Subject: Finger drive for tote shuttles

Hello,

We sell drives from a catalogue to firms that build tote shuttles for warehouses. They keep asking for a finger drive: a 24 V servo on an RS485 bus that turns a lever on the shuttle's fork. The fork runs in beside a tote, the lever swings a quarter turn behind it, and the fork draws the tote out. The lever's pivot lies along the fork's travel. We expect to sell 1,000 a year.

The tote pulls on the lever with 100 N, along the pivot and 80 mm out from it. The lever must reach at least 95 mm, swing to either side, and make a quarter turn within 0.25 s. It needs 0.59 N m continuously and 1.96 N m for a second at a time, to straighten a skewed tote. It will strike a rack now and then and must survive that. It must know its angle at switch-on without a homing move, and stop with its tip within 5 mm of the place ordered.

The unit bolts to the flat side of a left or right fork. Two M4 screws stand 7 mm out of the fork, 22 mm apart on a line square to the pivot, one of them opposite the pivot. Apart from the lever's overhang, the unit must fit in 65 x 35 mm, and 105 mm along the pivot. It may weigh 320 g with the lever.

It may draw 65 W at most. Units are wired one after another by four-wire leads for supply and bus. Their plugs have four poles at 2 mm pitch, good for 3 A each.

The halls are dry but dusty, 0 to 40 °C, with about 60 totes an hour over two shifts.

This is a mid-priced product: cost counts, but a stopped shuttle costs our customers more. We machine, bend sheet, print and assemble in house, and have regular suppliers for castings, mouldings, gears, heat treatment, finishing and electronics.

Regards

## Design

## Two loads that must stay apart

Turning the lever takes 1.96 N m at most. The tote's pull tilts it with 100 N x 80 mm = 8 N m, four times as much. The pull comes only when the lever has stopped, so the drive need not carry it.

| Choice | Taken | Alternative | Why the alternative loses |
|---|---|---|---|
| What holds the lever | Its own shaft, in a block bolted to the fork | Lever on the servo's output shaft | That shaft's bearings are 15.7 mm apart: 8 N m / 15.7 mm = 510 N. The 6 x 13 mm one is rated 440 N static |
| Joint between the shafts | Sliding spline | Spline clamped by a centre screw | The screw would lead the pull into the servo |
| Motor | Beside the output shaft | In line below it | It would cover the shaft end that the angle sensor reads |
| Reduction | Four spur meshes, 137.3:1 | One worm stage | At about 40 % efficiency it needs 10.7 mN m; the motor gives 7 continuously |
| Case and block | Milled | Die-cast | 1,000 a year spreads the dies thinly, and the bearing seats need machining anyway |

The block straddles the servo on two legs. It is 30 mm wide and the case 28 mm, so only the block touches the fork.

## Where the pull goes

- **Lever.** The bar is 10 x 9.5 mm, with a pocket 5.5 mm wide and 5 mm deep. Where the pocket reaches full width, 18.75 mm from the pivot, the moment is 6.1 N m on a section modulus of 80 mm³: 76 MPa. 6061-T6 yields above 240 MPa.
- **Lever screw.** The lever tips about the collar's edge, 7.5 mm from the axis: 100 x 87.5 / 7.5 = 1.2 kN on an M5 screw of grade 10.9, which breaks at 11.8 kN.
- **Shaft.** At the upper bearing it is 11.98 mm across with a 4.6 mm bore: 8 N m / 165 mm³ = 48 MPa. 303 yields above 190 MPa.
- **Bearings.** Two flanged 12 x 21 x 5 mm bearings stand 21.4 mm apart, centre to centre: 8 N m / 21.4 mm = 374 N each, against about 1,000 N static. A circlip under the lower one passes the 100 N to its flange, which bears on the block.
- **Fork screws.** With the lever pointing away from the fork, the block pries over its top edge, 9.2 mm above the screws: 100 x 95 / 9.2 = 1.03 kN. Even if the screw beside the shaft took it all, its 4.1 mm of thread would see 1,030 / (0.5 x π x 4 x 4.1) = 40 MPa of shear. With the lever along the fork's face, that screw holds 100 x 102 / 22 = 464 N sideways. Friction has to carry this, so slip is still to be tested. At a friction of 0.15 it takes 464 / 0.15 = 3.1 kN of preload, or 120 MPa of shear in that thread, which yields near 140 MPa. The tightening torque must be worked out before release; if the thread can't bear it, a dowel must take the load.

That screw would run on into the bearing bore. A spacer stands there between the bearings' outer rings, with a groove that lets a screw enter 8 mm without touching anything that turns.

## Torque from a 20 mm motor

The winding, bridge and shunt together are 10 ohm, and the motor gives 15.5 mN m/A. Unloaded it draws 0.13 A and turns at (24 - 1.3) / 0.0155 = 1,465 rad/s, or 14,000 rpm: 102 rpm at the lever. I assume 65 % gear efficiency.

- **Continuous:** 0.59 / (137.3 x 0.65) = 6.6 mN m, which takes 6.6 / 15.5 + 0.13 = 0.56 A and puts 2.9 W into the winding.
- **Peak:** 22 mN m takes 1.55 A and puts 23 W into the winding. The controller holds that current and cuts a stall off after 2 s.

At peak the last mesh carries 1.96 N m / 8.5 mm = 231 N on teeth of module 0.5, 4.4 mm wide. With a form factor of 0.25 for the weaker teeth, that is 231 / (4.4 x 0.5 x 0.25) = 420 MPa at the root. It is too much for plastic, so every gear after the motor pinion is case-hardened steel. The output shaft's upper bearing takes 180 N of its 440 N.

The module grows from 0.3 to 0.5 as the torque rises. The first and third gears share one pin, which keeps the train inside a 40 x 28 mm case. The gears turn for only about 20 s an hour, so they run greased on hardened pins held at both ends.

## Knowing the angle, and wiring without leads

A magnet on the output shaft's lower end faces a 12-bit sensor on the board. It reads the output directly, so the angle is known at switch-on. There is no end stop and no wire crosses the joint, so the lever may swing either way.

The spline has 0.01 mm of play on each flank: 0.02 / 2.95 = 0.4 degrees, or 0.8 mm at the tip.

The motor's nine solder pins go straight through the board, so the case holds no leads. Two four-pole sockets face downward and pass supply and bus on. Three fingers on the bottom cover guide the leads. A thermal pad takes the motor driver's heat to that cover.

## Materials and processes at 1,000 a year

| Pieces | Material | Process | What it asks of the shape |
|---|---|---|---|
| Bottom cover, middle case, gear cover, block, lever | Aluminium 6061-T6 | Milled, blasted, anodised black | Rounded inside corners; related bores finished in one set-up |
| Bearing spacer | Aluminium 6061-T6 | Turned, anodised | Round throughout |
| Lever shaft | Stainless 303 | Turned, milled, broached, ground | A bore behind the socket for the broach's chips |
| Retaining washer | Stainless 303 | Turned | One chucking |
| Output shaft, three wheels, three pinions | Steel 16MnCr5 | Turned, hobbed, case-hardened, ground | Wheels separate from pinions, so the hob can run out |
| Motor pinion | Steel 42CrMo4 | Turned, hobbed, broached | A through bore |
| Magnet holder | Brass C360 | Turned | Non-magnetic, between magnet and steel shaft |
| Control board | FR4, four layers | Placed and reflowed | Parts clear of the motor |
| Thermal pad; insulating film | Silicone; PET | Die-cut | Flat outlines |

Bearings, motor, pins, shims, magnet, sockets, chips and screws are bought.

## Building it and taking it apart

The lower bearing, gear pins and two dowels are pressed into the middle case. The motor is screwed to the deck. Each wheel is pressed on its pinion with retaining compound, and the gears go on from above, lowest first. The gear cover closes the train, then the magnet holder is pressed on from below. The board goes over the motor's pins and is soldered from its open underside. The bottom cover follows, with four long M2 screws that reach up into the gear cover.

The block is built separately with its bearings, spacer and shaft. Two more dowels line it up on the servo's flanges. Four M3 screws hold it from below; at one end the key passes between the cover's fingers. In service those four screws release the servo while the block stays on the fork. One screw releases the lever.

## Check against the brief

| Target | Verdict |
|---|---|
| 65 x 35 x 105 mm | Met: 55 x 30 x 91.85 mm |
| 320 g | Met on paper at 267 g; weigh the first unit |
| 100 N at 80 mm | Met for a single pull in lever, lever screw, shaft and bearings; slip of the block on the fork to be tested. Still to be worked out: the fork screws' preload, and the lever's fatigue at its pocket under 60 x 16 = 960 pulls a day |
| Reach 95 mm, either side | Met: 110 mm, no stop |
| Quarter turn in 0.25 s | Met: 90 / 612 = 0.15 s, plus about 0.01 s of ramps |
| 0.59 and 1.96 N m | To be tested: rests on the 65 %, with nothing spare at peak. If it is lower, the reduction must grow, which the speed allows |
| Angle at switch-on | Met |
| Tip within 5 mm | To be tested: gear play, sensor error and the lever's play on its flats (2 x 0.02 / 3.1 x 110 = 1.4 mm) add to the spline's 0.8 mm |
| 65 W | Met: the controller caps the unit's draw at 1.5 A x 24 V = 36 W |
| M4 screws, 7 mm long, left or right | Met: 8 mm of room, threads in both sides |
| Leads in a chain | Met for two units: each controller caps its unit's draw at 3 / 2 = 1.5 A, as two at peak would otherwise draw 3.2 A through a 3 A pole. At peak torque this slows the lever from 38 to 32 rpm. A longer chain stays within 3 A only if its host lowers the caps over the bus, and then its units can't all give 1.96 N m at once: even at a standstill each would draw (1.55² x 10 + 1) W / 24 V = 1.04 A, with 1 W for the electronics. The manual must say so, and ask for a 3 A fuse at the vehicle's outlet. The buyer has yet to be asked how many units share a lead; if more than two need full torque at once, further feeds are needed |
| Dust, 0 to 40 °C, 60 totes an hour | To be tested, once the coupling is closed to dust |
| Striking a rack | Missed on paper: nothing shows yet that joints and teeth bear a strike at full speed, as said below; still to be tested |
| Mid price | Not costed; parts and labour must be priced first |

Weak spots, all still open:

- There is no clutch. At full speed the rotor's energy, ½ x 4.4e-8 kg m² x (1,465 rad/s)² = 0.05 J, goes into the teeth.
- All three wheels are bonded as well as pressed. By its press fit alone, the second would hold an estimated 1.2 times its peak torque at the loosest sizes, and the third would slip next. To stop the rotor within that, the lever and train would have to give 2 x 0.05 / (1.2 x 1.96) = 0.043 rad, or 2.4 degrees, and steel gears don't. Whether the bond adds enough is open: before release, the strike's torque must be worked out for joints and teeth; if they can't bear it, a clutch is needed, which takes room.
- There is no brake, so only the gears' friction holds the lever when the power is off. Whether that will do is a question for the buyer; if not, a brake is needed.
- Nothing is sealed, and the slot over the coupling is open to dust. So is the servo's upper bearing beneath it: the coupling needs a cover all round, as the gap between block and servo is open too.

The model below doesn't have that clutch, nor room for it.

design.py (build123d, millimetres) builds the pieces and their assembly, and ends with product, the parts list, where each made piece names the folder of its shop programs. Its other words: bodies: what moves as one, the first standing still; joins: how the copies of a body hold; joints: a tree, each at 0 in the pose drawn; couples: gears, screws, belts and cables; cables: drawn only; order: each copy with the way it comes from, and how far; show: about six seconds of the product at work; stands: false if it is held, hung or bolted down; mounted: what a wall, door or bench holds; yearly: how many are made in a year; spec: the ratings, loads, sizes and flows of such a product; drives: what moves each axis; tools: tool points with their payload. Part 1 of 2:

FILE: design.py
"""24 V RS485 bus servo with bearing block and lever: the finger drive of a tote shuttle's fork."""
import math
from collections import namedtuple

from build123d import *


# ---------------------------------------------------------------- the whole
HEIGHT = 91.85
AXIS_X = -10  # the output axis, from the middle of the case
LEVER_ANGLE = -5
EDGE, SEAM_EDGE = 0.3, 0.1  # broken edges and lead-ins; the edges along the case's seams
ON_BASE = (Align.CENTER, Align.CENTER, Align.MIN)
HANGING = (Align.CENTER, Align.CENTER, Align.MAX)

# ---------------------------------------------------------------- servo case: heights from its underside
CASE_L, CASE_W, CASE_R = 40, 28, 1.5
LOWER_SEAM_Z, UPPER_SEAM_Z, SHOULDER_Z = 6.2, 28, 41
CROWN_L, CROWN_W, CROWN_R, CROWN_EDGE_R, CROWN_Z = 37, 25, 2, 1, 42.6
PAD_L, PAD_W, PAD_R, PAD_X, PAD_Z = 17.4, 19, 3, -8.7, 43.2  # raised over the output bearing
FLANGE_Z, FLANGE_T, FLANGE_ROOT_R = 32.7, 3.6, 2.5
FLANGE_HOLES = [(x, y) for x in (-24, 24) for y in (-5, 5)]  # standard servo pattern, 48 x 10
CASE_SCREWS = [(x, y) for x in (-17, 17) for y in (-11, 11)]
CASE_SCREW_L, CASE_SCREW_SEAT, CASE_SCREW_BORE, CASE_THREAD = 30, 2.3, 4.2, 6
DOWELS, BLOCK_DOWELS = [(-12, -11.4), (12, 11.4)], [(-25, 0), (25, 0)]  # they locate the gear cover on the case, and the block on the flanges
DOWEL_D, DOWEL_L, DOWEL_SEAT, DOWEL_HOLE_DEPTH = 2.5, 6, 3, 3.6  # pressed to the floor of its seat, free in the hole
REAMER_SHORT, FLOOR_UNDER = 0.5, 0.05  # the last of a pin's seat is drilled, this much under the pin's size
M2, M2_CLEAR, M3, M3_CLEAR, M4, M5, M5_CLEAR = 2, 2.4, 3, 3.4, 4, 5, 5.5
PITCH, RUN_OUT = {M2: 0.4, M3: 0.5, M4: 0.7, M5: 0.8}, 3  # a blind hole is drilled three pitches past its thread

# bottom cover
FINGER_L, FINGER_W, FINGER_PITCH, FINGER_R, FINGER_ROOT_R = 4.5, 4, 12, 0.8, 1.7  # two bus leads lie between them
SOCKET_X, SOCKET_Y = 7.4, 7.75
WINDOW_W, WINDOW_L, WINDOW_R = 5.8, 10.7, 0.85  # 0.35 clear of a socket's square corners
GROOVE_W, GROOVE_DEPTH, GROOVE_EDGE, NOTCH_W, NOTCH_H = 6, 1.2, 0.6, 3.6, 4.8
COVER_FLOOR, COVER_RIB, LIP_T, LIP_H, LIP_PLAY, LIP_EDGE, TRAY_R = 1.5, 1, 0.85, 0.6, 0.05, 0.2, 1.7
THERMAL_L, THERMAL_W, THERMAL_R, THERMAL_T, THERMAL_SQUEEZE, THERMAL_PLAY = 5, 9.5, 1.2, 1.5, 0.35, 0.2  # under the motor driver
SINK_BORDER, SINK_RIM = 0.8, 0.4

# middle case
BAY_L, BAY_W, BAY_CORNER, BAY_R, BAY_TOP_Z = 37.6, 25, 24.7, 3.3, 23  # corners cut off along x + y
SEAT_W, SEAT_R = 26.2, 3.3  # the board's seat
DECK_Z, CEILING_Z, GEAR_ROOM = 27.2, 39.1, 0.35  # floor and roof of the gearbox, room round the teeth
PIN_BOSS_D, SHAFT_HOLE_D, BORE_RUN_OUT = 6, 9, 0.5

# ---------------------------------------------------------------- motor
MOTOR_X, MOTOR_D, MOTOR_L, MOTOR_FACE_Z, MOTOR_ROOM = 8.6, 20, 14, 23.4, 0.2
MOTOR_PILOT_D, MOTOR_PILOT_H, MOTOR_SHAFT_D, MOTOR_FLAT, MOTOR_PCD, MOTOR_THREAD = 6, 2.5, 1.5, 0.6, 14, 3.5
ROTOR_D, ROTOR_L, AIR_GAP, MOTOR_SCREW_L, M2_SINK_D, MOTOR_SCREW_SUNK = 9, 9, 0.3, 6, 4.5, 0.2
MOTOR_SCREW_ANGLE, FIT_PLAY = 6, 0.03  # one screw lies midway between the gear pins
PHASE_PINS = [(-6.2, y) for y in (4.5, 2.75, 1)]  # solder pins in the motor's rear end, from its axis: U, V, W
SENSOR_PINS = [(x, y) for x in (-7.7, -6.2) for y in (-2, -3.5, -5)]  # three Hall outputs; thermistor, 3.3 V, ground
MOTOR_PIN_D, MOTOR_PIN_L, MOTOR_PIN_HOLE_D = 0.6, 3.4, 0.9
WINDING_OHMS, TORQUE_CONSTANT = 9.4, 15.5  # between two phases; mN m/A
FILM_D, FILM_T, FILM_FLAT = 19, 0.2, 5  # the flat clears the solder pins

# ---------------------------------------------------------------- gear train: four spur meshes, 137.3 : 1
Gear = namedtuple("Gear", "module teeth shift z width")  # z: the lower end of the teeth
PRESSURE_ANGLE, SHIFT, BACKLASH = 20, 0.35, 0.02
MOTOR_PINION = Gear(0.3, 10, SHIFT, 26.6, 2.3)
FIRST_WHEEL = Gear(0.3, 51, -SHIFT, 27.5, 1.4)
FIRST_PINION = Gear(0.3, 16, SHIFT, 28.9, 2.3)
SECOND_WHEEL = Gear(0.3, 52, -SHIFT, 29.2, 1.8)
SECOND_PINION = Gear(0.4, 13, SHIFT, 31, 3.3)
THIRD_WHEEL = Gear(0.4, 38, -SHIFT, 31.5, 2.5)
THIRD_PINION = Gear(0.5, 12, SHIFT, 34, 4.8)
OUTPUT_GEAR = Gear(0.5, 34, -SHIFT, 34.3, 4.4)
FIRST_HUB_D, SECOND_HUB_D, THIRD_HUB_D = 4.2, 4.2, 5  # the wheels' bores, ground H6
FIRST_HUB_PRESS, SECOND_HUB_PRESS, THIRD_HUB_PRESS = 0.025, 0.025, 0.03  # the hubs are ground h6 this much larger
PIN_D, PIN_PRESS, PIN_SLIP = 3, 0.02, 0.02  # pins in reamed holes: tight in the deck, free in the cover
PIN_PLAY = 0.04  # in the pinions' ground bores; pressing the wheel on takes up to 0.017 of it
MAIN_PIN_L, SIDE_PIN_L, PIN_Z, PIN_END_ROOM = 17.8, 13.8, 24, 0.15  # each stands on the floor of a blind seat, and is held at both ends
SHIM_D, SHIM_T, END_PLAY = 5, 0.2, 0.1  # a loose shim at each end of each gear; the top ones' thickness sets each pin's end play, which first and third gear share
GREASE = "lithium-soap PAO gear grease with MoS2, NLGI 2, -40 to 130 C"  # 0.8 g for life: pins, bores, shims, teeth, cover bearing and spline


def top_of(gear):
    return gear.z + gear.width


def tip_d(gear):
    return gear.module * (gear.teeth + 2 + 2 * gear.shift)


def centres(a, b):
    return a.module * (a.teeth + b.teeth) / 2


def bearing_to(a, b):
    """The direction from a to b, in degrees."""
    return math.degrees(math.atan2(b[1] - a[1], b[0] - a[0]))


def polar(origin, radius, angle):
    return origin[0] + radius * math.cos(math.radians(angle)), origin[1] + radius * math.sin(math.radians(angle))


OUTPUT_AT, MOTOR_AT = (AXIS_X, 0), (MOTOR_X, 0)
SPAN, LAST_CENTRES, FIRST_CENTRES = MOTOR_X - AXIS_X, centres(THIRD_PINION, OUTPUT_GEAR), centres(MOTOR_PINION, FIRST_WHEEL)
MAIN_PIN_ANGLE = math.degrees(math.acos((SPAN**2 + LAST_CENTRES**2 - FIRST_CENTRES**2) / (2 * SPAN * LAST_CENTRES)))
SIDE_PIN_ANGLE = -62
MAIN_PIN_AT = polar(OUTPUT_AT, LAST_CENTRES, MAIN_PIN_ANGLE)  # carries the first and the third gear
SIDE_PIN_AT = polar(MAIN_PIN_AT, centres(FIRST_PINION, SECOND_WHEEL), SIDE_PIN_ANGLE)  # carries the second
MOTOR_SCREWS = [polar(MOTOR_AT, side * MOTOR_PCD / 2, MOTOR_SCREW_ANGLE) for side in (-1, 1)]
MOTOR_PINS = [(MOTOR_X + x, y) for x, y in PHASE_PINS + SENSOR_PINS]
GEAR_FOOT_Z, THIRD_FOOT_Z = DECK_Z + SHIM_T, top_of(FIRST_PINION) + SHIM_T
PIN_BOSS_Z = top_of(SECOND_PINION) + SHIM_T + END_PLAY

# ---------------------------------------------------------------- bearings, output shaft and angle magnet
Bearing = namedtuple("Bearing", "bore outer width inner_ring flange flange_t")
DECK_BEARING = Bearing(5, 10, 4, 6.4, 11.6, 0.8)  # MF105ZZ
COVER_BEARING = Bearing(6, 13, 3.5, 8, 0, 0)  # 618/6: 440 N static, against 180 N from the last mesh at stall
BLOCK_BEARING = Bearing(12, 21, 5, 14.8, 23, 1.1)  # F6801ZZ
DECK_BEARING_TOP_Z, COVER_BEARING_Z = BAY_TOP_Z + DECK_BEARING.width, top_of(OUTPUT_GEAR) + 0.2
FLANGE_ROOM = 0.3  # round a bearing's flange, on the diameter
SEAT_PRESS = 0.01  # M7 seats in deck and block
OUTPUT_SLIP, JOURNAL_SLIP = 0.01, 0.02  # output and lever shaft slide in and are bonded, so the bearings keep their clearance and take no preload
COVER_SEAT_D = COVER_BEARING.outer + 0.018  # H7: this bearing floats, and the cover lifts off it
COVER_SEAT_Z = COVER_BEARING_Z + COVER_BEARING.width + END_PLAY
OUTPUT_FOOT_Z, STUB_D, STUB_L, BODY_D, BODY_ROOT_R, SHOULDER_D, NECK_D = 15, 4, 3.5, 6.4, 0.5, 7, 4.9
SPLINE_TEETH, SPLINE_D, SPLINE_ROOT_D, SPLINE_W, SPLINE_R = 6, 5.9, 4.6, 1.4, 0.62  # 6T servo spline
SPLINE_Z, SPLINE_L, SPLINE_END_ROOM, CENTRE_HOLE_D = 43.2, 4.4, 0.5, 2
SPLINE_PLAY = 0.01  # on each flank, 0.4 degrees in all; it slides, so that the tote's pull stays in the block
MAGNET_D, MAGNET_T, MAGNET_Z, HOLDER_D, GLUE_GAP, HOLDER_PRESS = 6, 2.5, 10.8, 7.6, 0.1, 0.03
HOLDER_L, OUTPUT_L = OUTPUT_FOOT_Z + STUB_L - MAGNET_Z, SPLINE_Z + SPLINE_L - OUTPUT_FOOT_Z

# ---------------------------------------------------------------- control board and its sockets
VOLTS, DRAW_CAP = 24, 1.5  # the controller's cap on the unit's draw: two units share a 3 A pole
BOARD_Z, BOARD_T, BOARD_PLAY = 7, 1, 0.2
BOARD_TOP_Z = BOARD_Z + BOARD_T
BOARD_SCREWS, BOARD_SCREW_L, BOARD_HOLE_D = [(0.9, -9.7), (0.9, 9.7), (-15.3, -4)], 5, 2.2  # their heads clear the cover by 0.5
BOARD_BOSS_W, BOSS_ROOT_R, BOARD_THREAD = 3.8, 3.2, 5.5
BRIDGE_AT = (-5.8, 2.6)  # the motor driver, under the board
DRIVER_W, DRIVER_L, DRIVER_H = 4.4, 9.7, 1.2  # HTSSOP-28
DRIVER_SPAN, DRIVER_PITCH, DRIVER_LEAD_W, DRIVER_LEAD_H = 6.4, 0.65, 0.25, 0.5
THERMAL_Z = BOARD_Z - DRIVER_H - THERMAL_T + THERMAL_SQUEEZE
Header = namedtuple("Header", "poles pitch length width height pin_y pin wall")
BUS_HEADER = Header(4, 2, 9.9, 4.5, 6, 0.55, 0.5, 0.5)  # 2.0 mm wire-to-board, PH pattern
HEADER_FLOOR, KEY_W, LEAD_HOLE_D = 1.2, 1.6, 0.75
LEAD_L = BOARD_T + 0.5  # the sockets' 3.4 tails are cropped to this before soldering: the motor lies over them
BUS_PLACES = [Location((SOCKET_X, y, BOARD_Z), (180, 0, 90)) for y in (-SOCKET_Y, SOCKET_Y)]

# ---------------------------------------------------------------- bearing block
BLOCK_L, BLOCK_W, BLOCK_SIDE_L, BLOCK_END_W = 55, 30, 40.6, 16
SCALLOP_R, SIDE_R, END_R = 4, 2, 3
LEG_Z, BLOCK_UNDER_Z, BLOCK_TOP_Z, LEG_GAP = FLANGE_Z + FLANGE_T, 46.5, 75.5, 41
SLOT_W, SLOT_Z = 10.4, 50.2  # across the underside: it shows the coupling and lets the circlip be checked
OPENING_X, OPENING_D = 12.5, 15.5
MOUNT_Z, MOUNT_PITCH, MOUNT_SINK_D = 66, 22, 4.8  # M4; beside the shaft they open into the spacer's groove, which takes a screw 8 deep
MOUNT_XS = [AXIS_X, AXIS_X + MOUNT_PITCH]
FLANGE_SCREW_L, LEG_THREAD = 12, 8.5
WASHER_D, WASHER_T, LOCK_WASHER_D, LOCK_WASHER_T = 6, 0.5, 5.6, 1
LOWER_BEARING_Z = SLOT_Z - BLOCK_BEARING.flange_t
SPACER_D, SPACER_BORE, SPACER_PLAY = 20.9, 12.4, 0.2  # centred by the block's bore; its end play lets both flanges seat
SPACER_GROOVE_D, SPACER_GROOVE_W, SPACER_RELIEF_D, SPACER_RELIEF = 14, 12, 19, 0.4
SPACER_Z, UPPER_BEARING_Z = LOWER_BEARING_Z + BLOCK_BEARING.width, BLOCK_TOP_Z - BLOCK_BEARING.width
SPACER_L = UPPER_BEARING_Z - SPACER_Z - SPACER_PLAY

# ---------------------------------------------------------------- lever and its shaft
LEVER_Z, LEVER_T, LEVER_REACH, HUB_D, BAR_W, BAR_ROOT_R, LEVER_EDGE = 81, 9.5, 110, 25, 10, 2.5, 0.4
POCKET_FROM, POCKET_END_WALL, POCKET_W, POCKET_DEPTH = 16, 4.5, 5.5, 5
CAP_D, CAP_TOP_D, CAP_DOME_R, CAP_PLAY, LEVER_SCREW_HEAD_D = 17, 10.6, 12, 0.3, 10
CAP_SUNK, LEVER_SCREW_L, LEVER_THREAD = 2.5, 12, 10
SHAFT_FOOT_Z, COLLAR_D, ABUTMENT_D = 43.6, 15, 14.4
DUST_RING_D, DUST_RING_TOP_D, DUST_RING_T, DUST_RING_RIM, DUST_GAP = 19, 16.6, 0.9, 0.3, 0.3  # its top slopes down to the rim
WAIST_D, WAIST_LAND, WAIST_SLOPE = 11, 1, 1.5  # relieved between the bearings
SHAFT_END_D, SHAFT_BORE_D, SHAFT_BORE_L, SOCKET_MOUTH_D = 11.95, 4.6, 30, 6.4
KEY_D, KEY_FLATS, KEY_R, KEY_PLAY, KEY_SHORT = 12, 9, 2, 0.02, 0.3  # two flats drive the lever
CLIP_T, CLIP_GROOVE_D, CLIP_GROOVE_W = 1, 11.5, 1.1  # DIN 471 12 x 1
CLIP_LUG, CLIP_BACK, CLIP_HOLE, CLIP_LUG_W, CLIP_GAP = 3.3, 1.8, 1.7, 3.4, 3.3
CAP_Z = LEVER_Z + LEVER_T - CAP_SUNK
CAP_H, SHAFT_TOP_Z = HEIGHT - CAP_Z, CAP_Z - KEY_SHORT
SOCKET_DEPTH = SPLINE_Z + SPLINE_L + SPLINE_END_ROOM - SHAFT_FOOT_Z


# ================================================================ outlines
def corners_at(sketch, x, y):
    """The corners at +-x, +-y."""
    return [v for v in sketch.vertices() if abs(abs(v.X) - x) < 1e-4 and abs(abs(v.Y) - y) < 1e-4]


def case_outline():
    with BuildSketch() as plan:
        RectangleRounded(CASE_L, CASE_W, CASE_R)
    return plan.sketch


def eight_sided(width, inset=0.0, radius=0.0):
    """The room between the four screw posts."""
    with BuildSketch() as plan:
        Rectangle(BAY_L - 2 * inset, width - 2 * inset)
        diagonal = BAY_CORNER * math.sqrt(2) - 2 * inset
        Rectangle(diagonal, diagonal, rotation=45, mode=Mode.INTERSECT)
        if radius:
            fillet(plan.vertices(), radius - inset)
    return plan.sketch


def bottom_outline():
    with BuildSketch() as plan:
        Rectangle(CASE_L, CASE_W)
        with Locations((CASE_L / 2, 0)), GridLocations(0, FINGER_PITCH, 1, 3):
            Rectangle(2 * FINGER_L, FINGER_W)
        fillet(plan.vertices().group_by(Axis.X)[0], CASE_R)
        fillet(plan.vertices().group_by(Axis.X)[-1], FINGER_R)
        fillet([v for v in plan.vertices() if abs(v.X - CASE_L / 2) < 1e-4], FINGER_ROOT_R)
    return plan.sketch


def tray_outline():
    """The bottom cover's two hollows, each side of the wall that holds the sockets."""
    inside = eight_sided(SEAT_W, LIP_PLAY + LIP_T)
    with BuildSketch() as plan:
        add(inside)
        with Locations((SOCKET_X, 0)):
            Rectangle(WINDOW_W + 2 * COVER_RIB, CASE_W, mode=Mode.SUBTRACT)
        offset(amount=-TRAY_R)  # in and out again rounds the corners
        offset(amount=TRAY_R)
    return plan.sketch


def thermal_outline(grown=0.0):
    with BuildSketch() as plan:
        RectangleRounded(THERMAL_L + 2 * grown, THERMAL_W + 2 * grown, THERMAL_R + grown)
    return plan.sketch


def window_outline(grown=0.0):
    with BuildSketch() as plan:
        with Locations((SOCKET_X, -SOCKET_Y), (SOCKET_X, SOCKET_Y)):
            RectangleRounded(WINDOW_W + 2 * grown, WINDOW_L + 2 * grown, WINDOW_R + grown)
    return plan.sketch


def bay_outline():
    """The middle case's hollow, with the three bosses that carry the board."""
    inside = eight_sided(BAY_W, radius=BAY_R)
    with BuildSketch() as plan:
        add(inside)
        for x, y in BOARD_SCREWS:
            on_side = abs(y) > abs(x)
            outward = Vector(0, math.copysign(CASE_W, y)) if on_side else Vector(-CASE_W, 0)
            with Locations(Vector(x, y) + outward / 2):
                SlotCenterToCenter(CASE_W, BOARD_BOSS_W, rotation=90 if on_side else 0, mode=Mode.SUBTRACT)
        offset(amount=-BOSS_ROOT_R)  # in and out again rounds the bosses' roots
        offset(amount=BOSS_ROOT_R)
    return plan.sketch


def gearbox_outline():
    with BuildSketch() as plan:
        for at, gear in ((OUTPUT_AT, OUTPUT_GEAR), (MAIN_PIN_AT, FIRST_WHEEL), (SIDE_PIN_AT, SECOND_WHEEL)):
            with Locations(at):
                Circle(tip_d(gear) / 2 + GEAR_ROOM)
        with Locations(MOTOR_AT):
            Circle((MOTOR_PCD + M2_SINK_D) / 2 + GEAR_ROOM)
    return plan.sketch


def flange_outline():
    with BuildSketch() as plan:
        RectangleRounded(CASE_L, CASE_W, CASE_R)
        RectangleRounded(BLOCK_L, BLOCK_END_W, END_R)
        fillet(corners_at(plan, CASE_L / 2, BLOCK_END_W / 2), FLANGE_ROOT_R)
    return plan.sketch


def block_outline():
    with BuildSketch() as plan:
        RectangleRounded(BLOCK_SIDE_L, BLOCK_W, SIDE_R)
        RectangleRounded(BLOCK_L, BLOCK_END_W, END_R)
        fillet(corners_at(plan, BLOCK_SIDE_L / 2, BLOCK_END_W / 2), SCALLOP_R)
    return plan.sketch


def legs_outline():
    with BuildSketch() as plan:
        RectangleRounded(BLOCK_L, BLOCK_END_W, END_R)
        Rectangle(LEG_GAP, BLOCK_W, mode=Mode.SUBTRACT)
    return plan.sketch


def lever_outline():
    """The bar is tangent to one side of the hub."""
    with BuildSketch() as plan:
        Circle(HUB_D / 2)
        with Locations(((LEVER_REACH - BAR_W / 2) / 2, (HUB_D - BAR_W) / 2)):
            Rectangle(LEVER_REACH - BAR_W / 2, BAR_W)
        with Locations((LEVER_REACH - BAR_W / 2, (HUB_D - BAR_W) / 2)):
            Circle(BAR_W / 2)
        root = [v for v in plan.vertices() if abs(v.Y - HUB_D / 2 + BAR_W) < 1e-4 and v.X < HUB_D]
        fillet(root, BAR_ROOT_R)
    return plan.sketch


def lever_pocket_outline():
    with BuildSketch() as plan:
        with Locations(((POCKET_FROM + LEVER_REACH - POCKET_END_WALL) / 2, (HUB_D - BAR_W) / 2)):
            SlotOverall(LEVER_REACH - POCKET_END_WALL - POCKET_FROM, POCKET_W)
    return plan.sketch


def key_outline(play=0.0):
    with BuildSketch() as plan:
        Circle(KEY_D / 2 - play)
        Rectangle(2 * KEY_D, KEY_FLATS - 2 * play, mode=Mode.INTERSECT)
        fillet(plan.vertices().filter_by(lambda v: abs(v.Y) > 1), KEY_R - play)
    return plan.sketch


def spline_outline(play=0.0):
    """Six straight teeth; the socket is larger by play all round."""
    with BuildSketch() as plan:
        with PolarLocations(0, SPLINE_TEETH):
            Rectangle(SPLINE_D, SPLINE_W + 2 * play, align=(Align.MIN, Align.CENTER))
        Circle(SPLINE_ROOT_D / 2 + play)
        fillet([v for v in plan.vertices() if math.hypot(v.X, v.Y) < SPLINE_D / 2], SPLINE_R - play)
        Circle(SPLINE_D / 2 + play, mode=Mode.INTERSECT)
    return plan.sketch


def flatted_outline(play=0.0):
    """The end of the motor's shaft."""
    with BuildSketch() as plan:
        Circle(MOTOR_SHAFT_D / 2 + play)
        with Locations((MOTOR_FLAT + play, 0)):
            Rectangle(MOTOR_SHAFT_D, MOTOR_SHAFT_D, align=(Align.MIN, Align.CENTER), mode=Mode.SUBTRACT)
    return plan.sketch


def gear_outline(gear):
    """Involute teeth, 2.25 modules deep; the first one points along x."""
    angle, tip = math.radians(PRESSURE_ANGLE), tip_d(gear) / 2
    pitch, root = gear.module * gear.teeth / 2, tip - 2.25 * gear.module
    base = pitch * math.cos(angle)
    thickness = gear.module * (math.pi / 2 + 2 * gear.shift * math.tan(angle)) - BACKLASH

    def half_tooth(radius):
        roll = math.acos(min(base / radius, 1))
        return math.degrees(thickness / (2 * pitch) + math.tan(angle) - angle - math.tan(roll) + roll)

    start, step = max(base, root), 360 / gear.teeth
    radii = [start + (tip - start) * (k / 4) ** 1.5 for k in range(5)]
    with BuildSketch() as plan:
        with BuildLine():
            for middle in (k * step for k in range(gear.teeth)):
                rising, falling = ([polar((0, 0), r, middle + side * half_tooth(r)) for r in radii] for side in (-1, 1))
                feet = [polar((0, 0), root, middle + a) for a in (-half_tooth(root), half_tooth(root), step - half_tooth(root))]
                Spline(rising)
                Spline(falling)
                RadiusArc(rising[-1], falling[-1], -tip)
                RadiusArc(feet[1], feet[2], -root)
                if root < base:
                    Line(feet[0], rising[0])
                    Line(feet[1], falling[0])
        make_face()
    return plan.sketch


def board_outline():
    return eight_sided(SEAT_W, BOARD_PLAY, SEAT_R)


def film_outline():
    with BuildSketch() as plan:
        Circle(FILM_D / 2)
        with Locations((-FILM_FLAT, 0)):
            Rectangle(FILM_D, FILM_D, align=(Align.MAX, Align.CENTER), mode=Mode.SUBTRACT)
    return plan.sketch


def pins_of(header, place=Location(), z=0.0):
    """Where a header's pins stand, from pin 1 on."""
    return [(place * Pos((k - (header.poles - 1) / 2) * header.pitch, header.pin_y, z)).position for k in range(header.poles)]


def rims(part, z, at=None, d=None):
    """The edges at height z: the outline there, or the rims of the holes of diameter d at those places."""
    level = part.edges().filter_by_position(Axis.Z, z - 1e-4, z + 1e-4).filter_by(Plane.XY)
    if at is None:
        faces = part.faces().filter_by(Plane.XY).filter_by_position(Axis.Z, z - 1e-4, z + 1e-4)
        return [edge for face in faces for edge in face.outer_wire().edges()]
    return [e for e in level.filter_by(GeomType.CIRCLE) if abs(e.radius - d / 2) < 1e-4 and any(math.dist(p, tuple(e.arc_center)[:2]) < 1e-4 for p in at)]


def seat_of(bearing):
    return bearing.outer - SEAT_PRESS


def blind_thread(d, depth):
    """A tapped hole, from z = 0 up."""
    with BuildPart() as hole:
        Cylinder(d / 2, depth, align=ON_BASE)
        Cylinder((d - PITCH[d]) / 2, depth + RUN_OUT * PITCH[d], align=ON_BASE)
    return hole.part


def pin_seat(d, depth):
    """A blind press fit with a flat floor, from z = 0 down."""
    with BuildPart() as hole:
        Cylinder((d - PIN_PRESS) / 2, depth - REAMER_SHORT, align=HANGING)
        Cylinder((d - FLOOR_UNDER) / 2, depth, align=HANGING)
    return hole.part


def at_height(z, places):
    return [(x, y, z) for x, y in places]


# ================================================================ servo case
def make_bottom_cover():
    lip = eight_sided(SEAT_W, LIP_PLAY, SEAT_R)
    with BuildPart() as cover:
        extrude(bottom_outline(), LOWER_SEAM_Z)
        chamfer(rims(cover, 0), EDGE)
        extrude(Pos(Z=LOWER_SEAM_Z) * lip, LIP_H)  # pilots in the middle case
        chamfer(rims(cover, LOWER_SEAM_Z + LIP_H), LIP_EDGE)
        extrude(Pos(Z=COVER_FLOOR) * tray_outline(), LOWER_SEAM_Z, mode=Mode.SUBTRACT)
        extrude(Pos(*BRIDGE_AT) * thermal_outline(SINK_BORDER), THERMAL_Z + SINK_RIM)  # takes the driver's heat
        extrude(Pos(*BRIDGE_AT, THERMAL_Z) * thermal_outline(THERMAL_PLAY), SINK_RIM, mode=Mode.SUBTRACT)
        extrude(window_outline(), BOARD_Z, mode=Mode.SUBTRACT)
        extrude(Pos(Z=LOWER_SEAM_Z + LIP_H) * window_outline(EDGE), -EDGE, taper=45, mode=Mode.SUBTRACT)  # lead-in for the sockets
        with BuildSketch(Plane.XZ), Locations((SOCKET_X, 0)):  # a fingernail gets under a bus plug's rim here
            Rectangle(GROOVE_W, GROOVE_DEPTH, align=(Align.CENTER, Align.MIN))
            Trapezoid(GROOVE_W + 2 * GROOVE_EDGE, GROOVE_EDGE, 45, align=(Align.CENTER, Align.MIN))
        extrude(amount=CASE_W, both=True, mode=Mode.SUBTRACT)
        with Locations((SOCKET_X, -CASE_W / 2), (SOCKET_X, CASE_W / 2)):
            Box(NOTCH_W, NOTCH_W, NOTCH_H, align=ON_BASE, mode=Mode.SUBTRACT)
        with Locations(*CASE_SCREWS):
            Cylinder(M2_CLEAR / 2, BOARD_Z, align=ON_BASE, mode=Mode.SUBTRACT)
            Cylinder(CASE_SCREW_BORE / 2, CASE_SCREW_SEAT, align=ON_BASE, mode=Mode.SUBTRACT)
    return cover.part


def make_middle_case():
    height, deck, board = (z - LOWER_SEAM_Z for z in (UPPER_SEAM_Z, DECK_Z, BOARD_TOP_Z))
    seat = DECK_BEARING_TOP_Z - DECK_BEARING.flange_t - LOWER_SEAM_Z
    with BuildPart() as case:
        extrude(case_outline(), height)
        chamfer(rims(case, 0) + rims(case, height), SEAM_EDGE)
        extrude(eight_sided(SEAT_W, radius=SEAT_R), board, mode=Mode.SUBTRACT)
        extrude(bay_outline(), BAY_TOP_Z - LOWER_SEAM_Z, mode=Mode.SUBTRACT)
        extrude(Pos(Z=deck) * gearbox_outline(), height, mode=Mode.SUBTRACT)
        with Locations(MOTOR_AT):
            Cylinder(MOTOR_D / 2 + MOTOR_ROOM, MOTOR_FACE_Z - LOWER_SEAM_Z, align=ON_BASE, mode=Mode.SUBTRACT)
            Cylinder((MOTOR_PILOT_D + PIN_SLIP) / 2, height, align=ON_BASE, mode=Mode.SUBTRACT)
        with Locations(*at_height(height, MOTOR_SCREWS)):
            CounterSinkHole(M2_CLEAR / 2, M2_SINK_D / 2 + MOTOR_SCREW_SUNK + height - deck, height, counter_sink_angle=90)
        with Locations((*OUTPUT_AT, deck)):
            CounterBoreHole(seat_of(DECK_BEARING) / 2, (DECK_BEARING.flange + FLANGE_ROOM) / 2, deck - seat, DECK_Z - BAY_TOP_Z + BORE_RUN_OUT)
        with Locations(*at_height(deck, [MAIN_PIN_AT, SIDE_PIN_AT])):
            add(pin_seat(PIN_D, DECK_Z - PIN_Z), mode=Mode.SUBTRACT)
        with Locations(*at_height(height, DOWELS)):
            add(pin_seat(DOWEL_D, DOWEL_SEAT), mode=Mode.SUBTRACT)
        with Locations(*at_height(board, BOARD_SCREWS)):
            add(blind_thread(M2, BOARD_THREAD), mode=Mode.SUBTRACT)
        with Locations(*CASE_SCREWS):
            Hole(M2_CLEAR / 2)
        chamfer(rims(case, seat, [OUTPUT_AT], seat_of(DECK_BEARING)), EDGE)
        chamfer(rims(case, MOTOR_FACE_Z - LOWER_SEAM_Z, [MOTOR_AT], MOTOR_PILOT_D + PIN_SLIP), EDGE)
        chamfer(rims(case, deck, [MAIN_PIN_AT, SIDE_PIN_AT], PIN_D - PIN_PRESS) + rims(case, height, DOWELS, DOWEL_D - PIN_PRESS), EDGE)
    return case.part


def make_gear_cover():
    shoulder, crown, pad, ceiling, boss = (z - UPPER_SEAM_Z for z in (SHOULDER_Z, CROWN_Z, PAD_Z, CEILING_Z, PIN_BOSS_Z))
    with BuildPart() as cover:
        extrude(case_outline(), shoulder)
        chamfer(rims(cover, shoulder), EDGE)
        extrude(Pos(Z=FLANGE_Z - UPPER_SEAM_Z) * flange_outline(), FLANGE_T)
        with BuildSketch(Plane.XY.offset(shoulder)):
            RectangleRounded(CROWN_L, CROWN_W, CROWN_R)
        extrude(amount=crown - shoulder)
        fillet(rims(cover, crown), CROWN_EDGE_R)
        with BuildSketch(Plane.XY.offset(crown)), Locations((PAD_X, 0)):
            RectangleRounded(PAD_L, PAD_W, PAD_R)
        extrude(amount=pad - crown, taper=45)
        extrude(gearbox_outline(), ceiling, mode=Mode.SUBTRACT)
        with Locations((*SIDE_PIN_AT, boss)):
            Cylinder(PIN_BOSS_D / 2, ceiling - boss, align=ON_BASE)
        with Locations(OUTPUT_AT):
            Cylinder(COVER_SEAT_D / 2, COVER_SEAT_Z - UPPER_SEAM_Z, align=ON_BASE, mode=Mode.SUBTRACT)
            Hole(SHAFT_HOLE_D / 2)
        for at, pin_top in ((MAIN_PIN_AT, PIN_Z + MAIN_PIN_L), (SIDE_PIN_AT, PIN_Z + SIDE_PIN_L)):
            with Locations(at):
                Cylinder((PIN_D + PIN_SLIP) / 2, pin_top + PIN_END_ROOM - UPPER_SEAM_Z, align=ON_BASE, mode=Mode.SUBTRACT)
        with Locations(*DOWELS):
            Cylinder((DOWEL_D + PIN_SLIP) / 2, DOWEL_HOLE_DEPTH, align=ON_BASE, mode=Mode.SUBTRACT)
        with Locations(*CASE_SCREWS):
            add(blind_thread(M2, CASE_THREAD), mode=Mode.SUBTRACT)
        with Locations(*FLANGE_HOLES):
            Hole(M3_CLEAR / 2)
        with Locations(*BLOCK_DOWELS):
            Hole((DOWEL_D + PIN_SLIP) / 2)
        chamfer(rims(cover, ceiling, [OUTPUT_AT], COVER_SEAT_D), EDGE)
        for z, places, d in ((0, DOWELS, DOWEL_D), (LEG_Z - UPPER_SEAM_Z, BLOCK_DOWELS, DOWEL_D), (ceiling, [MAIN_PIN_AT], PIN_D), (boss, [SIDE_PIN_AT], PIN_D)):
            chamfer(rims(cover, z, places, d + PIN_SLIP), EDGE)
    return cover.part


# ================================================================ gear train
def make_motor_pinion():
    """Driven by the shaft's flat, and bonded with retaining compound."""
    with BuildPart() as pinion:
        extrude(gear_outline(MOTOR_PINION), MOTOR_PINION.width)
        extrude(flatted_outline(FIT_PLAY / 2), MOTOR_PINION.width, mode=Mode.SUBTRACT)
    return pinion.part


def pinion_with_hub(gear, hub_d, foot_z, lead_in=EDGE / 2):
    """Runs greased on its pin, with its ground ends on shims; the wheel is pressed and bonded on the hub, up to the teeth."""
    with BuildPart() as pinion:
        Cylinder(hub_d / 2, gear.z - foot_z, align=ON_BASE)
        chamfer(rims(pinion, 0), lead_in)
        extrude(Pos(Z=gear.z - foot_z) * gear_outline(gear), gear.width)
        Hole((PIN_D + PIN_PLAY) / 2)
    return pinion.part


def wheel(gear, bore):
    with BuildPart() as disc:
        extrude(gear_outline(gear), gear.width)
        Hole(bore / 2)
        chamfer(rims(disc, gear.width, [(0, 0)], bore), EDGE / 2)
    return disc.part


def make_first_pinion():
    return pinion_with_hub(FIRST_PINION, FIRST_HUB_D + FIRST_HUB_PRESS, GEAR_FOOT_Z)


def make_second_pinion():
    return pinion_with_hub(SECOND_PINION, SECOND_HUB_D + SECOND_HUB_PRESS, GEAR_FOOT_Z)


def make_third_pinion():
    return pinion_with_hub(THIRD_PINION, THIRD_HUB_D + THIRD_HUB_PRESS, THIRD_FOOT_Z, lead_in=EDGE)


def make_first_wheel():
    return wheel(FIRST_WHEEL, FIRST_HUB_D)


def make_second_wheel():
    return wheel(SECOND_WHEEL, SECOND_HUB_D)


def make_third_wheel():
    return wheel(THIRD_WHEEL, THIRD_HUB_D)


OUTPUT_STEPS = [  # diameter, from, to
    (STUB_D, OUTPUT_FOOT_Z, OUTPUT_FOOT_Z + STUB_L),
    (NECK_D, OUTPUT_FOOT_Z + STUB_L, BAY_TOP_Z),
    (DECK_BEARING.bore - OUTPUT_SLIP, BAY_TOP_Z, DECK_BEARING_TOP_Z),
    (BODY_D, DECK_BEARING_TOP_Z, OUTPUT_GEAR.z),
    (SHOULDER_D, top_of(OUTPUT_GEAR), COVER_BEARING_Z),
    (COVER_BEARING.bore - OUTPUT_SLIP, COVER_BEARING_Z, SPLINE_Z),
]


def make_output_shaft():
    length = OUTPUT_L
    with BuildPart() as shaft:
        for d, low, high in OUTPUT_STEPS:
            with Locations((0, 0, low - OUTPUT_FOOT_Z)):
                Cylinder(d / 2, high - low, align=ON_BASE)
        chamfer(rims(shaft, 0), EDGE)
        extrude(Pos(Z=OUTPUT_GEAR.z - OUTPUT_FOOT_Z) * gear_outline(OUTPUT_GEAR), OUTPUT_GEAR.width)
        fillet(rims(shaft, OUTPUT_GEAR.z - OUTPUT_FOOT_Z, [(0, 0)], BODY_D), BODY_ROOT_R)
        extrude(Pos(Z=SPLINE_Z - OUTPUT_FOOT_Z) * spline_outline(), SPLINE_L)
        with BuildSketch(Plane.XZ):  # the spline's lead-in, and the centre hole
            Polygon((SPLINE_D / 2 - EDGE, length), (SPLINE_D / 2 + EDGE, length - 2 * EDGE), (SPLINE_D / 2 + EDGE, length), align=None)
            Polygon((0, length), (0, length - CENTRE_HOLE_D / 2), (CENTRE_HOLE_D / 2, length), align=None)
        revolve(axis=Axis.Z, mode=Mode.SUBTRACT)
    return shaft.part


def make_magnet_holder():
    """Brass keeps the steel shaft out of the magnet's field."""
    with BuildPart() as holder:
        Cylinder(HOLDER_D / 2, HOLDER_L, align=ON_BASE)
        Hole((STUB_D - HOLDER_PRESS) / 2)
        chamfer(holder.edges().group_by(Axis.Z)[-1], EDGE)
        Cylinder((MAGNET_D + GLUE_GAP) / 2, MAGNET_T, align=ON_BASE, mode=Mode.SUBTRACT)
        chamfer(rims(holder, 0, [(0, 0)], MAGNET_D + GLUE_GAP), EDGE)
    return holder.part


# ================================================================ board, pad and film
def make_control_board():
    with BuildPart() as board:
        extrude(board_outline(), BOARD_T)
        with Locations(*BOARD_SCREWS):
            Hole(BOARD_HOLE_D / 2)
        with Locations(*[(p.X, p.Y) for place in BUS_PLACES for p in pins_of(BUS_HEADER, place)]):
            Hole(LEAD_HOLE_D / 2)
        with Locations(*MOTOR_PINS):
            Hole(MOTOR_PIN_HOLE_D / 2)
    return board.part


def make_thermal_pad():
    with BuildPart() as pad:
        extrude(thermal_outline(), THERMAL_T)
    return pad.part


def make_insulating_film():
    with BuildPart() as film:
        extrude(film_outline(), FILM_T)
    return film.part


# ================================================================ bearing block and lever
def make_bearing_block():
    under, top, slot, mount = (z - LEG_Z for z in (BLOCK_UNDER_Z, BLOCK_TOP_Z, SLOT_Z, MOUNT_Z))
    recess_d = BLOCK_BEARING.flange + FLANGE_ROOM
    with BuildPart() as block:
        extrude(Pos(Z=under) * block_outline(), top - under)
        chamfer(rims(block, top), EDGE)
        with BuildSketch(Plane.YZ), Locations((-BLOCK_W / 2, under), (BLOCK_W / 2, under)):  # the sides' lower edges are broken
            RegularPolygon(EDGE, 4)
        extrude(amount=BLOCK_L, both=True, mode=Mode.SUBTRACT)
        extrude(legs_outline(), under)
        chamfer(rims(block, 0), EDGE)
        with Locations((*OUTPUT_AT, top)):
            CounterBoreHole(seat_of(BLOCK_BEARING) / 2, recess_d / 2, BLOCK_BEARING.flange_t)
        with Locations(OUTPUT_AT):
            Cylinder(recess_d / 2, slot, align=ON_BASE, mode=Mode.SUBTRACT)
            Box(SLOT_W, 2 * BLOCK_W, slot, align=ON_BASE, mode=Mode.SUBTRACT)
        for z in (slot, top - BLOCK_BEARING.flange_t):
            chamfer(rims(block, z, [OUTPUT_AT], seat_of(BLOCK_BEARING)), EDGE)
        with Locations((OPENING_X, 0, top)):
            Hole(OPENING_D / 2, top - under)
        chamfer(rims(block, top, [(OPENING_X, 0)], OPENING_D), EDGE)
        with Locations(*FLANGE_HOLES):
            add(blind_thread(M3, LEG_THREAD), mode=Mode.SUBTRACT)
        with Locations(*BLOCK_DOWELS):
            add(pin_seat(DOWEL_D, DOWEL_SEAT), rotation=(180, 0, 0), mode=Mode.SUBTRACT)
        chamfer(rims(block, 0, BLOCK_DOWELS, DOWEL_D - PIN_PRESS), EDGE)
        with Locations(*[Location((x, 0, mount), (90, 0, 0)) for x in MOUNT_XS]):  # to bolt it to the fork by either side
            Cylinder(M4 / 2, BLOCK_W, mode=Mode.SUBTRACT)
        with Locations(Location((OPENING_X, 0, mount), (0, 90, 0))):
            Cylinder(M4 / 2, BLOCK_W, align=ON_BASE, mode=Mode.SUBTRACT)
        mouths = [Location((x, side * BLOCK_W / 2, mount), (side * 90, 0, 0)) for x in MOUNT_XS for side in (-1, 1)]
        with Locations(*mouths, Location((BLOCK_L / 2, 0, mount), (0, -90, 0))):
            Cone(MOUNT_SINK_D / 2, 0, MOUNT_SINK_D / 2, align=ON_BASE, mode=Mode.SUBTRACT)
    return block.part


def make_bearing_spacer():
    """Stands still between the outer rings, and keeps the mounting screws and dirt off the shaft."""
    with BuildPart() as spacer:
        Cylinder(SPACER_D / 2, SPACER_L, align=ON_BASE)
        chamfer(spacer.edges().filter_by(GeomType.CIRCLE), EDGE)
        with BuildSketch(Plane.XZ), Locations((SPACER_GROOVE_D / 2, SPACER_L / 2)):
            Rectangle(SPACER_D, SPACER_GROOVE_W, align=(Align.MIN, Align.CENTER))
        revolve(axis=Axis.Z, mode=Mode.SUBTRACT)
        with Locations((0, 0, 0), (0, 0, SPACER_L)):  # clear of the inner rings and shields
            Cylinder(SPACER_RELIEF_D / 2, 2 * SPACER_RELIEF, mode=Mode.SUBTRACT)
        Hole(SPACER_BORE / 2)
        for z in (SPACER_RELIEF, SPACER_L - SPACER_RELIEF):
            chamfer(rims(spacer, z, [(0, 0)], SPACER_BORE), EDGE / 2)
    return spacer.part


JOURNAL_D, RING_Z = BLOCK_BEARING.bore - JOURNAL_SLIP, BLOCK_TOP_Z + DUST_GAP
CLIP_GROOVE_Z, WAIST_FROM, WAIST_TO = LOWER_BEARING_Z - CLIP_GROOVE_W, SPACER_Z + WAIST_LAND, UPPER_BEARING_Z - WAIST_LAND
LEVER_SHAFT_PROFILE = [  # diameter, height
    (SHAFT_END_D - 2 * EDGE, SHAFT_FOOT_Z), (SHAFT_END_D, SHAFT_FOOT_Z + EDGE), (SHAFT_END_D, CLIP_GROOVE_Z),
    (CLIP_GROOVE_D, CLIP_GROOVE_Z), (CLIP_GROOVE_D, LOWER_BEARING_Z), (JOURNAL_D, LOWER_BEARING_Z),
    (JOURNAL_D, WAIST_FROM), (WAIST_D, WAIST_FROM + WAIST_SLOPE), (WAIST_D, WAIST_TO - WAIST_SLOPE), (JOURNAL_D, WAIST_TO),
    (JOURNAL_D, BLOCK_TOP_Z), (ABUTMENT_D, BLOCK_TOP_Z), (ABUTMENT_D, RING_Z),
    (DUST_RING_D, RING_Z), (DUST_RING_D, RING_Z + DUST_RING_RIM), (DUST_RING_TOP_D, RING_Z + DUST_RING_T), (COLLAR_D, RING_Z + DUST_RING_T), (COLLAR_D, LEVER_Z),
]


def make_lever_shaft():
    length, collar = SHAFT_TOP_Z - SHAFT_FOOT_Z, LEVER_Z - SHAFT_FOOT_Z
    with BuildPart() as shaft:
        with BuildSketch(Plane.XZ):
            Polygon((0, 0), *[(d / 2, z - SHAFT_FOOT_Z) for d, z in LEVER_SHAFT_PROFILE], (0, collar), align=None)
        revolve(axis=Axis.Z)
        extrude(Pos(Z=collar) * key_outline(KEY_PLAY), length - collar)
        chamfer(rims(shaft, length), EDGE)
        extrude(spline_outline(SPLINE_PLAY), SOCKET_DEPTH, mode=Mode.SUBTRACT)
        Cone(SOCKET_MOUTH_D / 2, 0, SOCKET_MOUTH_D / 2, align=ON_BASE, mode=Mode.SUBTRACT)
        Cylinder(SHAFT_BORE_D / 2, SHAFT_BORE_L, align=ON_BASE, mode=Mode.SUBTRACT)  # lightens it, and takes the broach's chips
        Hole((M5 - PITCH[M5]) / 2)
        with Locations((0, 0, length)):
            Cylinder(M5 / 2, LEVER_THREAD, align=HANGING, mode=Mode.SUBTRACT)
    return shaft.part


def make_lever():
    with BuildPart() as lever:
        extrude(lever_outline(), LEVER_T)
        chamfer(rims(lever, 0) + rims(lever, LEVER_T), LEVER_EDGE)
        extrude(key_outline(), LEVER_T, mode=Mode.SUBTRACT)
        chamfer(lever.faces().sort_by(Axis.Z)[0].inner_wires()[0].edges(), EDGE)
        with Locations((0, 0, LEVER_T)):
            Cylinder((CAP_D + CAP_PLAY) / 2, CAP_SUNK, align=HANGING, mode=Mode.SUBTRACT)
        extrude(Pos(Z=LEVER_T - POCKET_DEPTH) * lever_pocket_outline(), POCKET_DEPTH, mode=Mode.SUBTRACT)
    return lever.part


def make_retaining_washer():
    with BuildPart() as washer:
        with BuildSketch(Plane.XZ):
            with BuildLine():
                sink = (LEVER_SCREW_HEAD_D - M5_CLEAR) / 2
                rim = Polyline((CAP_TOP_D / 2, CAP_H), (LEVER_SCREW_HEAD_D / 2, CAP_H), (M5_CLEAR / 2, CAP_H - sink), (M5_CLEAR / 2, 0),
                               (CAP_D / 2 - EDGE, 0), (CAP_D / 2, EDGE), (CAP_D / 2, CAP_SUNK))
                RadiusArc(rim @ 1, rim @ 0, -CAP_DOME_R)
            make_face()
        revolve(axis=Axis.Z)
    return washer.part


# ================================================================ bought parts
def make_motor_stator():
    with BuildPart() as stator:
        Cylinder(MOTOR_D / 2, MOTOR_L, align=HANGING)
        Cylinder(MOTOR_PILOT_D / 2, MOTOR_PILOT_H, align=ON_BASE)
        chamfer(rims(stator, -MOTOR_L) + rims(stator, 0) + rims(stator, MOTOR_PILOT_H), EDGE)
        with Locations((0, 0, -MOTOR_L / 2)):
            Cylinder(ROTOR_D / 2 + AIR_GAP, ROTOR_L + 2 * AIR_GAP, mode=Mode.SUBTRACT)
        with Locations((0, 0, 1 - MOTOR_L)):
            Cylinder((MOTOR_SHAFT_D + FIT_PLAY) / 2, 2 * MOTOR_L, align=ON_BASE, mode=Mode.SUBTRACT)
        with PolarLocations(MOTOR_PCD / 2, 2, MOTOR_SCREW_ANGLE):
            Cylinder(M2 / 2, MOTOR_THREAD, align=HANGING, mode=Mode.SUBTRACT)
        with Locations(*at_height(-MOTOR_L, PHASE_PINS + SENSOR_PINS)):
            Cylinder(MOTOR_PIN_D / 2, MOTOR_PIN_L, align=HANGING)
        chamfer(rims(stator, -MOTOR_L - MOTOR_PIN_L), MOTOR_PIN_D / 3)
    return stator.part


def make_motor_rotor():
    with BuildPart() as rotor:
        with Locations((0, 0, -MOTOR_L / 2)):
            Cylinder(ROTOR_D / 2, ROTOR_L)
        with Locations((0, 0, MOTOR_PINION.z - MOTOR_FACE_Z)):
            Cylinder(MOTOR_SHAFT_D / 2, MOTOR_PINION.z - MOTOR_FACE_Z + MOTOR_L - 1 - END_PLAY, align=HANGING)
        extrude(Pos(Z=MOTOR_PINION.z - MOTOR_FACE_Z) * flatted_outline(), MOTOR_PINION.width)
        chamfer(rims(rotor, top_of(MOTOR_PINION) - MOTOR_FACE_Z), EDGE / 3)
    return rotor.part


def inner_ring(bearing):
    with BuildPart() as ring:
        Cylinder(bearing.inner_ring / 2, bearing.width, align=ON_BASE)
        Hole(bearing.bore / 2)
        chamfer(ring.edges().filter_by(GeomType.CIRCLE).group_by(SortBy.RADIUS)[0], EDGE / 2)
    return ring.part


def outer_ring(bearing):
    """With its balls, and their cage or shields; a flange is at the top."""
    with BuildPart() as ring:
        Cylinder(bearing.outer / 2, bearing.width, align=ON_BASE)
        chamfer(rims(ring, 0), EDGE / 2)
        if bearing.flange:
            with Locations((0, 0, bearing.width)):
                Cylinder(bearing.flange / 2, bearing.flange_t, align=HANGING)
        Hole(bearing.inner_ring / 2 + FIT_PLAY)
        with Locations((0, 0, 0), (0, 0, bearing.width)):  # these lie below the faces
            Cylinder((bearing.outer - (bearing.inner_ring - bearing.bore)) / 2, EDGE, mode=Mode.SUBTRACT)
    return ring.part


def dowel_pin(d, length):
    with BuildPart() as pin:
        Cylinder(d / 2, length, align=ON_BASE)
        chamfer(pin.edges().filter_by(GeomType.CIRCLE), 0.1 * d)
    return pin.part


def flat_ring(bore, outer, thickness):
    with BuildPart() as ring:
        Cylinder(outer / 2, thickness, align=ON_BASE)
        Hole(bore / 2)
    return ring.part

def make_lock_washer():
    with BuildPart() as washer:
        Cylinder(LOCK_WASHER_D / 2, LOCK_WASHER_T, align=ON_BASE)
        Hole(LOCK_WASHER_D / 2 - LOCK_WASHER_T)
        with Locations(Location((LOCK_WASHER_D / 2, 0, LOCK_WASHER_T / 2), (30, 0, 0))):  # the slanting split
            Box(LOCK_WASHER_D / 2, 0.2, 4 * LOCK_WASHER_T, mode=Mode.SUBTRACT)
    return washer.part


def make_circlip():
    inner, across = CLIP_GROOVE_D / 2, (CLIP_GAP + CLIP_LUG_W) / 2
    with BuildPart() as clip:
        with BuildSketch() as flat:
            with Locations((0, 0.2 * CLIP_BACK)):
                Circle(inner + 0.8 * CLIP_BACK)  # it thins towards its lugs
            with Locations((-across, -0.6 * inner), (across, -0.6 * inner)):
                Rectangle(CLIP_LUG_W, inner + CLIP_LUG, align=(Align.CENTER, Align.MAX))
            Circle(inner + CLIP_LUG, mode=Mode.INTERSECT)
            Circle(inner, mode=Mode.SUBTRACT)
            Rectangle(CLIP_GAP, inner + 2 * CLIP_LUG, align=(Align.CENTER, Align.MAX), mode=Mode.SUBTRACT)
            fillet(flat.vertices(), 0.15 * CLIP_BACK)
            down = math.sqrt((inner + CLIP_LUG - CLIP_HOLE) ** 2 - across**2)
            with Locations((-across, -down), (across, -down)):
                Circle(CLIP_HOLE / 2, mode=Mode.SUBTRACT)
        extrude(amount=CLIP_T)
    return clip.part


def make_magnet():
    with BuildPart() as magnet:
        Cylinder(MAGNET_D / 2, MAGNET_T, align=ON_BASE)
        chamfer(magnet.edges().filter_by(GeomType.CIRCLE), EDGE / 2)
    return magnet.part


def cap_screw(d, length, head_d, key):
    with BuildPart() as screw:
        Cylinder(d / 2, length, align=HANGING)
        Cylinder(head_d / 2, d, align=ON_BASE)
        chamfer(rims(screw, -length) + rims(screw, d), 0.1 * d)
        with BuildSketch(Plane.XY.offset(d)):
            RegularPolygon(key / 2, 6, major_radius=False)
        extrude(amount=-0.55 * d, mode=Mode.SUBTRACT)
    return screw.part


def button_screw(d, length, head_d, key):
    head_h, rim = 0.55 * d, 0.1 * d
    with BuildPart() as screw:
        with BuildSketch(Plane.XZ):
            with BuildLine():
                side = Polyline((0.6 * key, head_h), (0, head_h), (0, -length), (d / 2 - rim, -length), (d / 2, rim - length), (d / 2, 0), (head_d / 2, 0), (head_d / 2, rim))
                RadiusArc(side @ 1, side @ 0, -d)
            make_face()
        revolve(axis=Axis.Z)
        with BuildSketch(Plane.XY.offset(head_h)):
            RegularPolygon(key / 2, 6, major_radius=False)
        extrude(amount=-0.35 * d, mode=Mode.SUBTRACT)
    return screw.part


def countersunk_screw(d, length, head_d, key):
    with BuildPart() as screw:
        Cylinder(d / 2, length, align=HANGING)
        Cone(d / 2, head_d / 2, (head_d - d) / 2, align=HANGING)
        chamfer(rims(screw, -length), 0.1 * d)
        with BuildSketch():
            RegularPolygon(key / 2, 6, major_radius=False)
        extrude(amount=-0.4 * d, mode=Mode.SUBTRACT)
    return screw.part


def socket(header):
    """A shrouded header, with a slot in one wall for the plug's key."""
    with BuildPart() as shroud:
        Box(header.length, header.width, header.height, align=ON_BASE)
        with Locations((0, 0, HEADER_FLOOR)):
            Box(header.length - 2 * header.wall, header.width - 2 * header.wall, header.height, align=ON_BASE, mode=Mode.SUBTRACT)
        with Locations((0, header.width / 2, HEADER_FLOOR)):
            Box(KEY_W, 2 * header.wall, header.height, align=ON_BASE, mode=Mode.SUBTRACT)
        with Locations(*pins_of(header, z=-LEAD_L)):
            Box(header.pin, header.pin, LEAD_L + header.height - HEADER_FLOOR / 2, align=ON_BASE)
    return shroud.part


def make_motor_driver():
    with BuildPart() as driver:
        Box(DRIVER_W, DRIVER_L, DRIVER_H, align=HANGING)
        with GridLocations(0, DRIVER_PITCH, 1, 14):
            Box(DRIVER_SPAN, DRIVER_LEAD_W, DRIVER_LEAD_H, align=HANGING)
    return driver.part


# ================================================================ places
def meshing(gear, at, other, other_at, other_turn):
    """How far a gear is turned so that its teeth stand in the other's gaps."""
    toward = bearing_to(other_at, at)
    return toward + 180 - (180 - other.teeth * (toward - other_turn)) / gear.teeth


def on_axis(at, z, turn=0.0):
    return Location((*at, z), (0, 0, turn))


def downward(at, z):
    return Location((*at, z), (180, 0, 0))


def turning(z):
    """On the output axis, turned with the lever."""
    return on_axis(OUTPUT_AT, z, LEVER_ANGLE)


if __name__ == "__main__":
    shim, dowel = flat_ring(PIN_D + 0.1, SHIM_D, SHIM_T), dowel_pin(DOWEL_D, DOWEL_L)
    block_inner, block_outer = inner_ring(BLOCK_BEARING), outer_ring(BLOCK_BEARING)
    block_bearings = [downward(OUTPUT_AT, SPACER_Z), on_axis(OUTPUT_AT, UPPER_BEARING_Z)]
    bus_socket, flat_washer, lock_washer = socket(BUS_HEADER), flat_ring(M3 + 0.2, WASHER_D, WASHER_T), make_lock_washer()
    case_screw, board_screw = cap_screw(M2, CASE_SCREW_L, 3.8, 1.5), cap_screw(M2, BOARD_SCREW_L, 3.8, 1.5)
    motor_screw, flange_screw = countersunk_screw(M2, MOTOR_SCREW_L, M2_SINK_D, 1.3), button_screw(M3, FLANGE_SCREW_L, 5.7, 2)
    shim_places = [(MAIN_PIN_AT, DECK_Z), (SIDE_PIN_AT, DECK_Z), (MAIN_PIN_AT, CEILING_Z - SHIM_T), (SIDE_PIN_AT, PIN_BOSS_Z - SHIM_T),
                   (MAIN_PIN_AT, top_of(FIRST_PINION))]
    dowel_places = [on_axis(at, UPPER_SEAM_Z - DOWEL_SEAT) for at in DOWELS] + [downward(at, LEG_Z + DOWEL_SEAT) for at in BLOCK_DOWELS]
    rotor_turn = meshing(MOTOR_PINION, MOTOR_AT, FIRST_WHEEL, MAIN_PIN_AT, 0)
    assembly = Compound(children=[
        Location() * make_bottom_cover(),  # Bottom cover-1
        Location((0, 0, LOWER_SEAM_Z)) * make_middle_case(),  # Middle case-1
        Location((0, 0, UPPER_SEAM_Z)) * make_gear_cover(),  # Gear cover-1
        *[downward(at, CASE_SCREW_SEAT) * case_screw for at in CASE_SCREWS],  # Case screw
        *[place * dowel for place in dowel_places],  # Dowel
        on_axis(MOTOR_AT, MOTOR_FACE_Z) * make_motor_stator(),  # Motor stator-1
        on_axis(MOTOR_AT, MOTOR_FACE_Z, rotor_turn) * make_motor_rotor(),  # Motor rotor-1
        *[on_axis(at, DECK_Z - MOTOR_SCREW_SUNK) * motor_screw for at in MOTOR_SCREWS],  # Motor screw
        on_axis(MOTOR_AT, MOTOR_FACE_Z - MOTOR_L - FILM_T) * make_insulating_film(),  # Insulating film-1
        on_axis(MOTOR_AT, MOTOR_PINION.z, rotor_turn) * make_motor_pinion(),  # Motor pinion-1
        on_axis(MAIN_PIN_AT, PIN_Z) * dowel_pin(PIN_D, MAIN_PIN_L),  # Main gear pin-1
        on_axis(SIDE_PIN_AT, PIN_Z) * dowel_pin(PIN_D, SIDE_PIN_L),  # Side gear pin-1
        *[on_axis(at, z) * shim for at, z in shim_places],  # Shim
        on_axis(MAIN_PIN_AT, FIRST_WHEEL.z) * make_first_wheel(),  # First wheel-1
        on_axis(MAIN_PIN_AT, GEAR_FOOT_Z, meshing(FIRST_PINION, MAIN_PIN_AT, SECOND_WHEEL, SIDE_PIN_AT, 0)) * make_first_pinion(),  # First pinion-1
        on_axis(SIDE_PIN_AT, SECOND_WHEEL.z) * make_second_wheel(),  # Second wheel-1
        on_axis(SIDE_PIN_AT, GEAR_FOOT_Z, meshing(SECOND_PINION, SIDE_PIN_AT, THIRD_WHEEL, MAIN_PIN_AT, 0)) * make_second_pinion(),  # Second pinion-1
        on_axis(MAIN_PIN_AT, THIRD_WHEEL.z) * make_third_wheel(),  # Third wheel-1
        on_axis(MAIN_PIN_AT, THIRD_FOOT_Z, meshing(THIRD_PINION, MAIN_PIN_AT, OUTPUT_GEAR, OUTPUT_AT, LEVER_ANGLE)) * make_third_pinion(),  # Third pinion-1
        turning(OUTPUT_FOOT_Z) * make_output_shaft(),  # Output shaft-1
        on_axis(OUTPUT_AT, BAY_TOP_Z) * outer_ring(DECK_BEARING),  # Deck bearing outer ring-1
        on_axis(OUTPUT_AT, BAY_TOP_Z) * inner_ring(DECK_BEARING),  # Deck bearing inner ring-1
        on_axis(OUTPUT_AT, COVER_BEARING_Z) * outer_ring(COVER_BEARING),  # Cover bearing outer ring-1
        on_axis(OUTPUT_AT, COVER_BEARING_Z) * inner_ring(COVER_BEARING),  # Cover bearing inner ring-1
        turning(MAGNET_Z) * make_magnet_holder(),  # Magnet holder-1
        turning(MAGNET_Z) * make_magnet(),  # Magnet-1
        Location((0, 0, BOARD_Z)) * make_control_board(),  # Control board-1
        *[downward(at, BOARD_Z) * board_screw for at in BOARD_SCREWS],  # Board screw
        *[place * bus_socket for place in BUS_PLACES],  # Bus socket
        on_axis(BRIDGE_AT, BOARD_Z) * make_motor_driver(),  # Motor driver-1
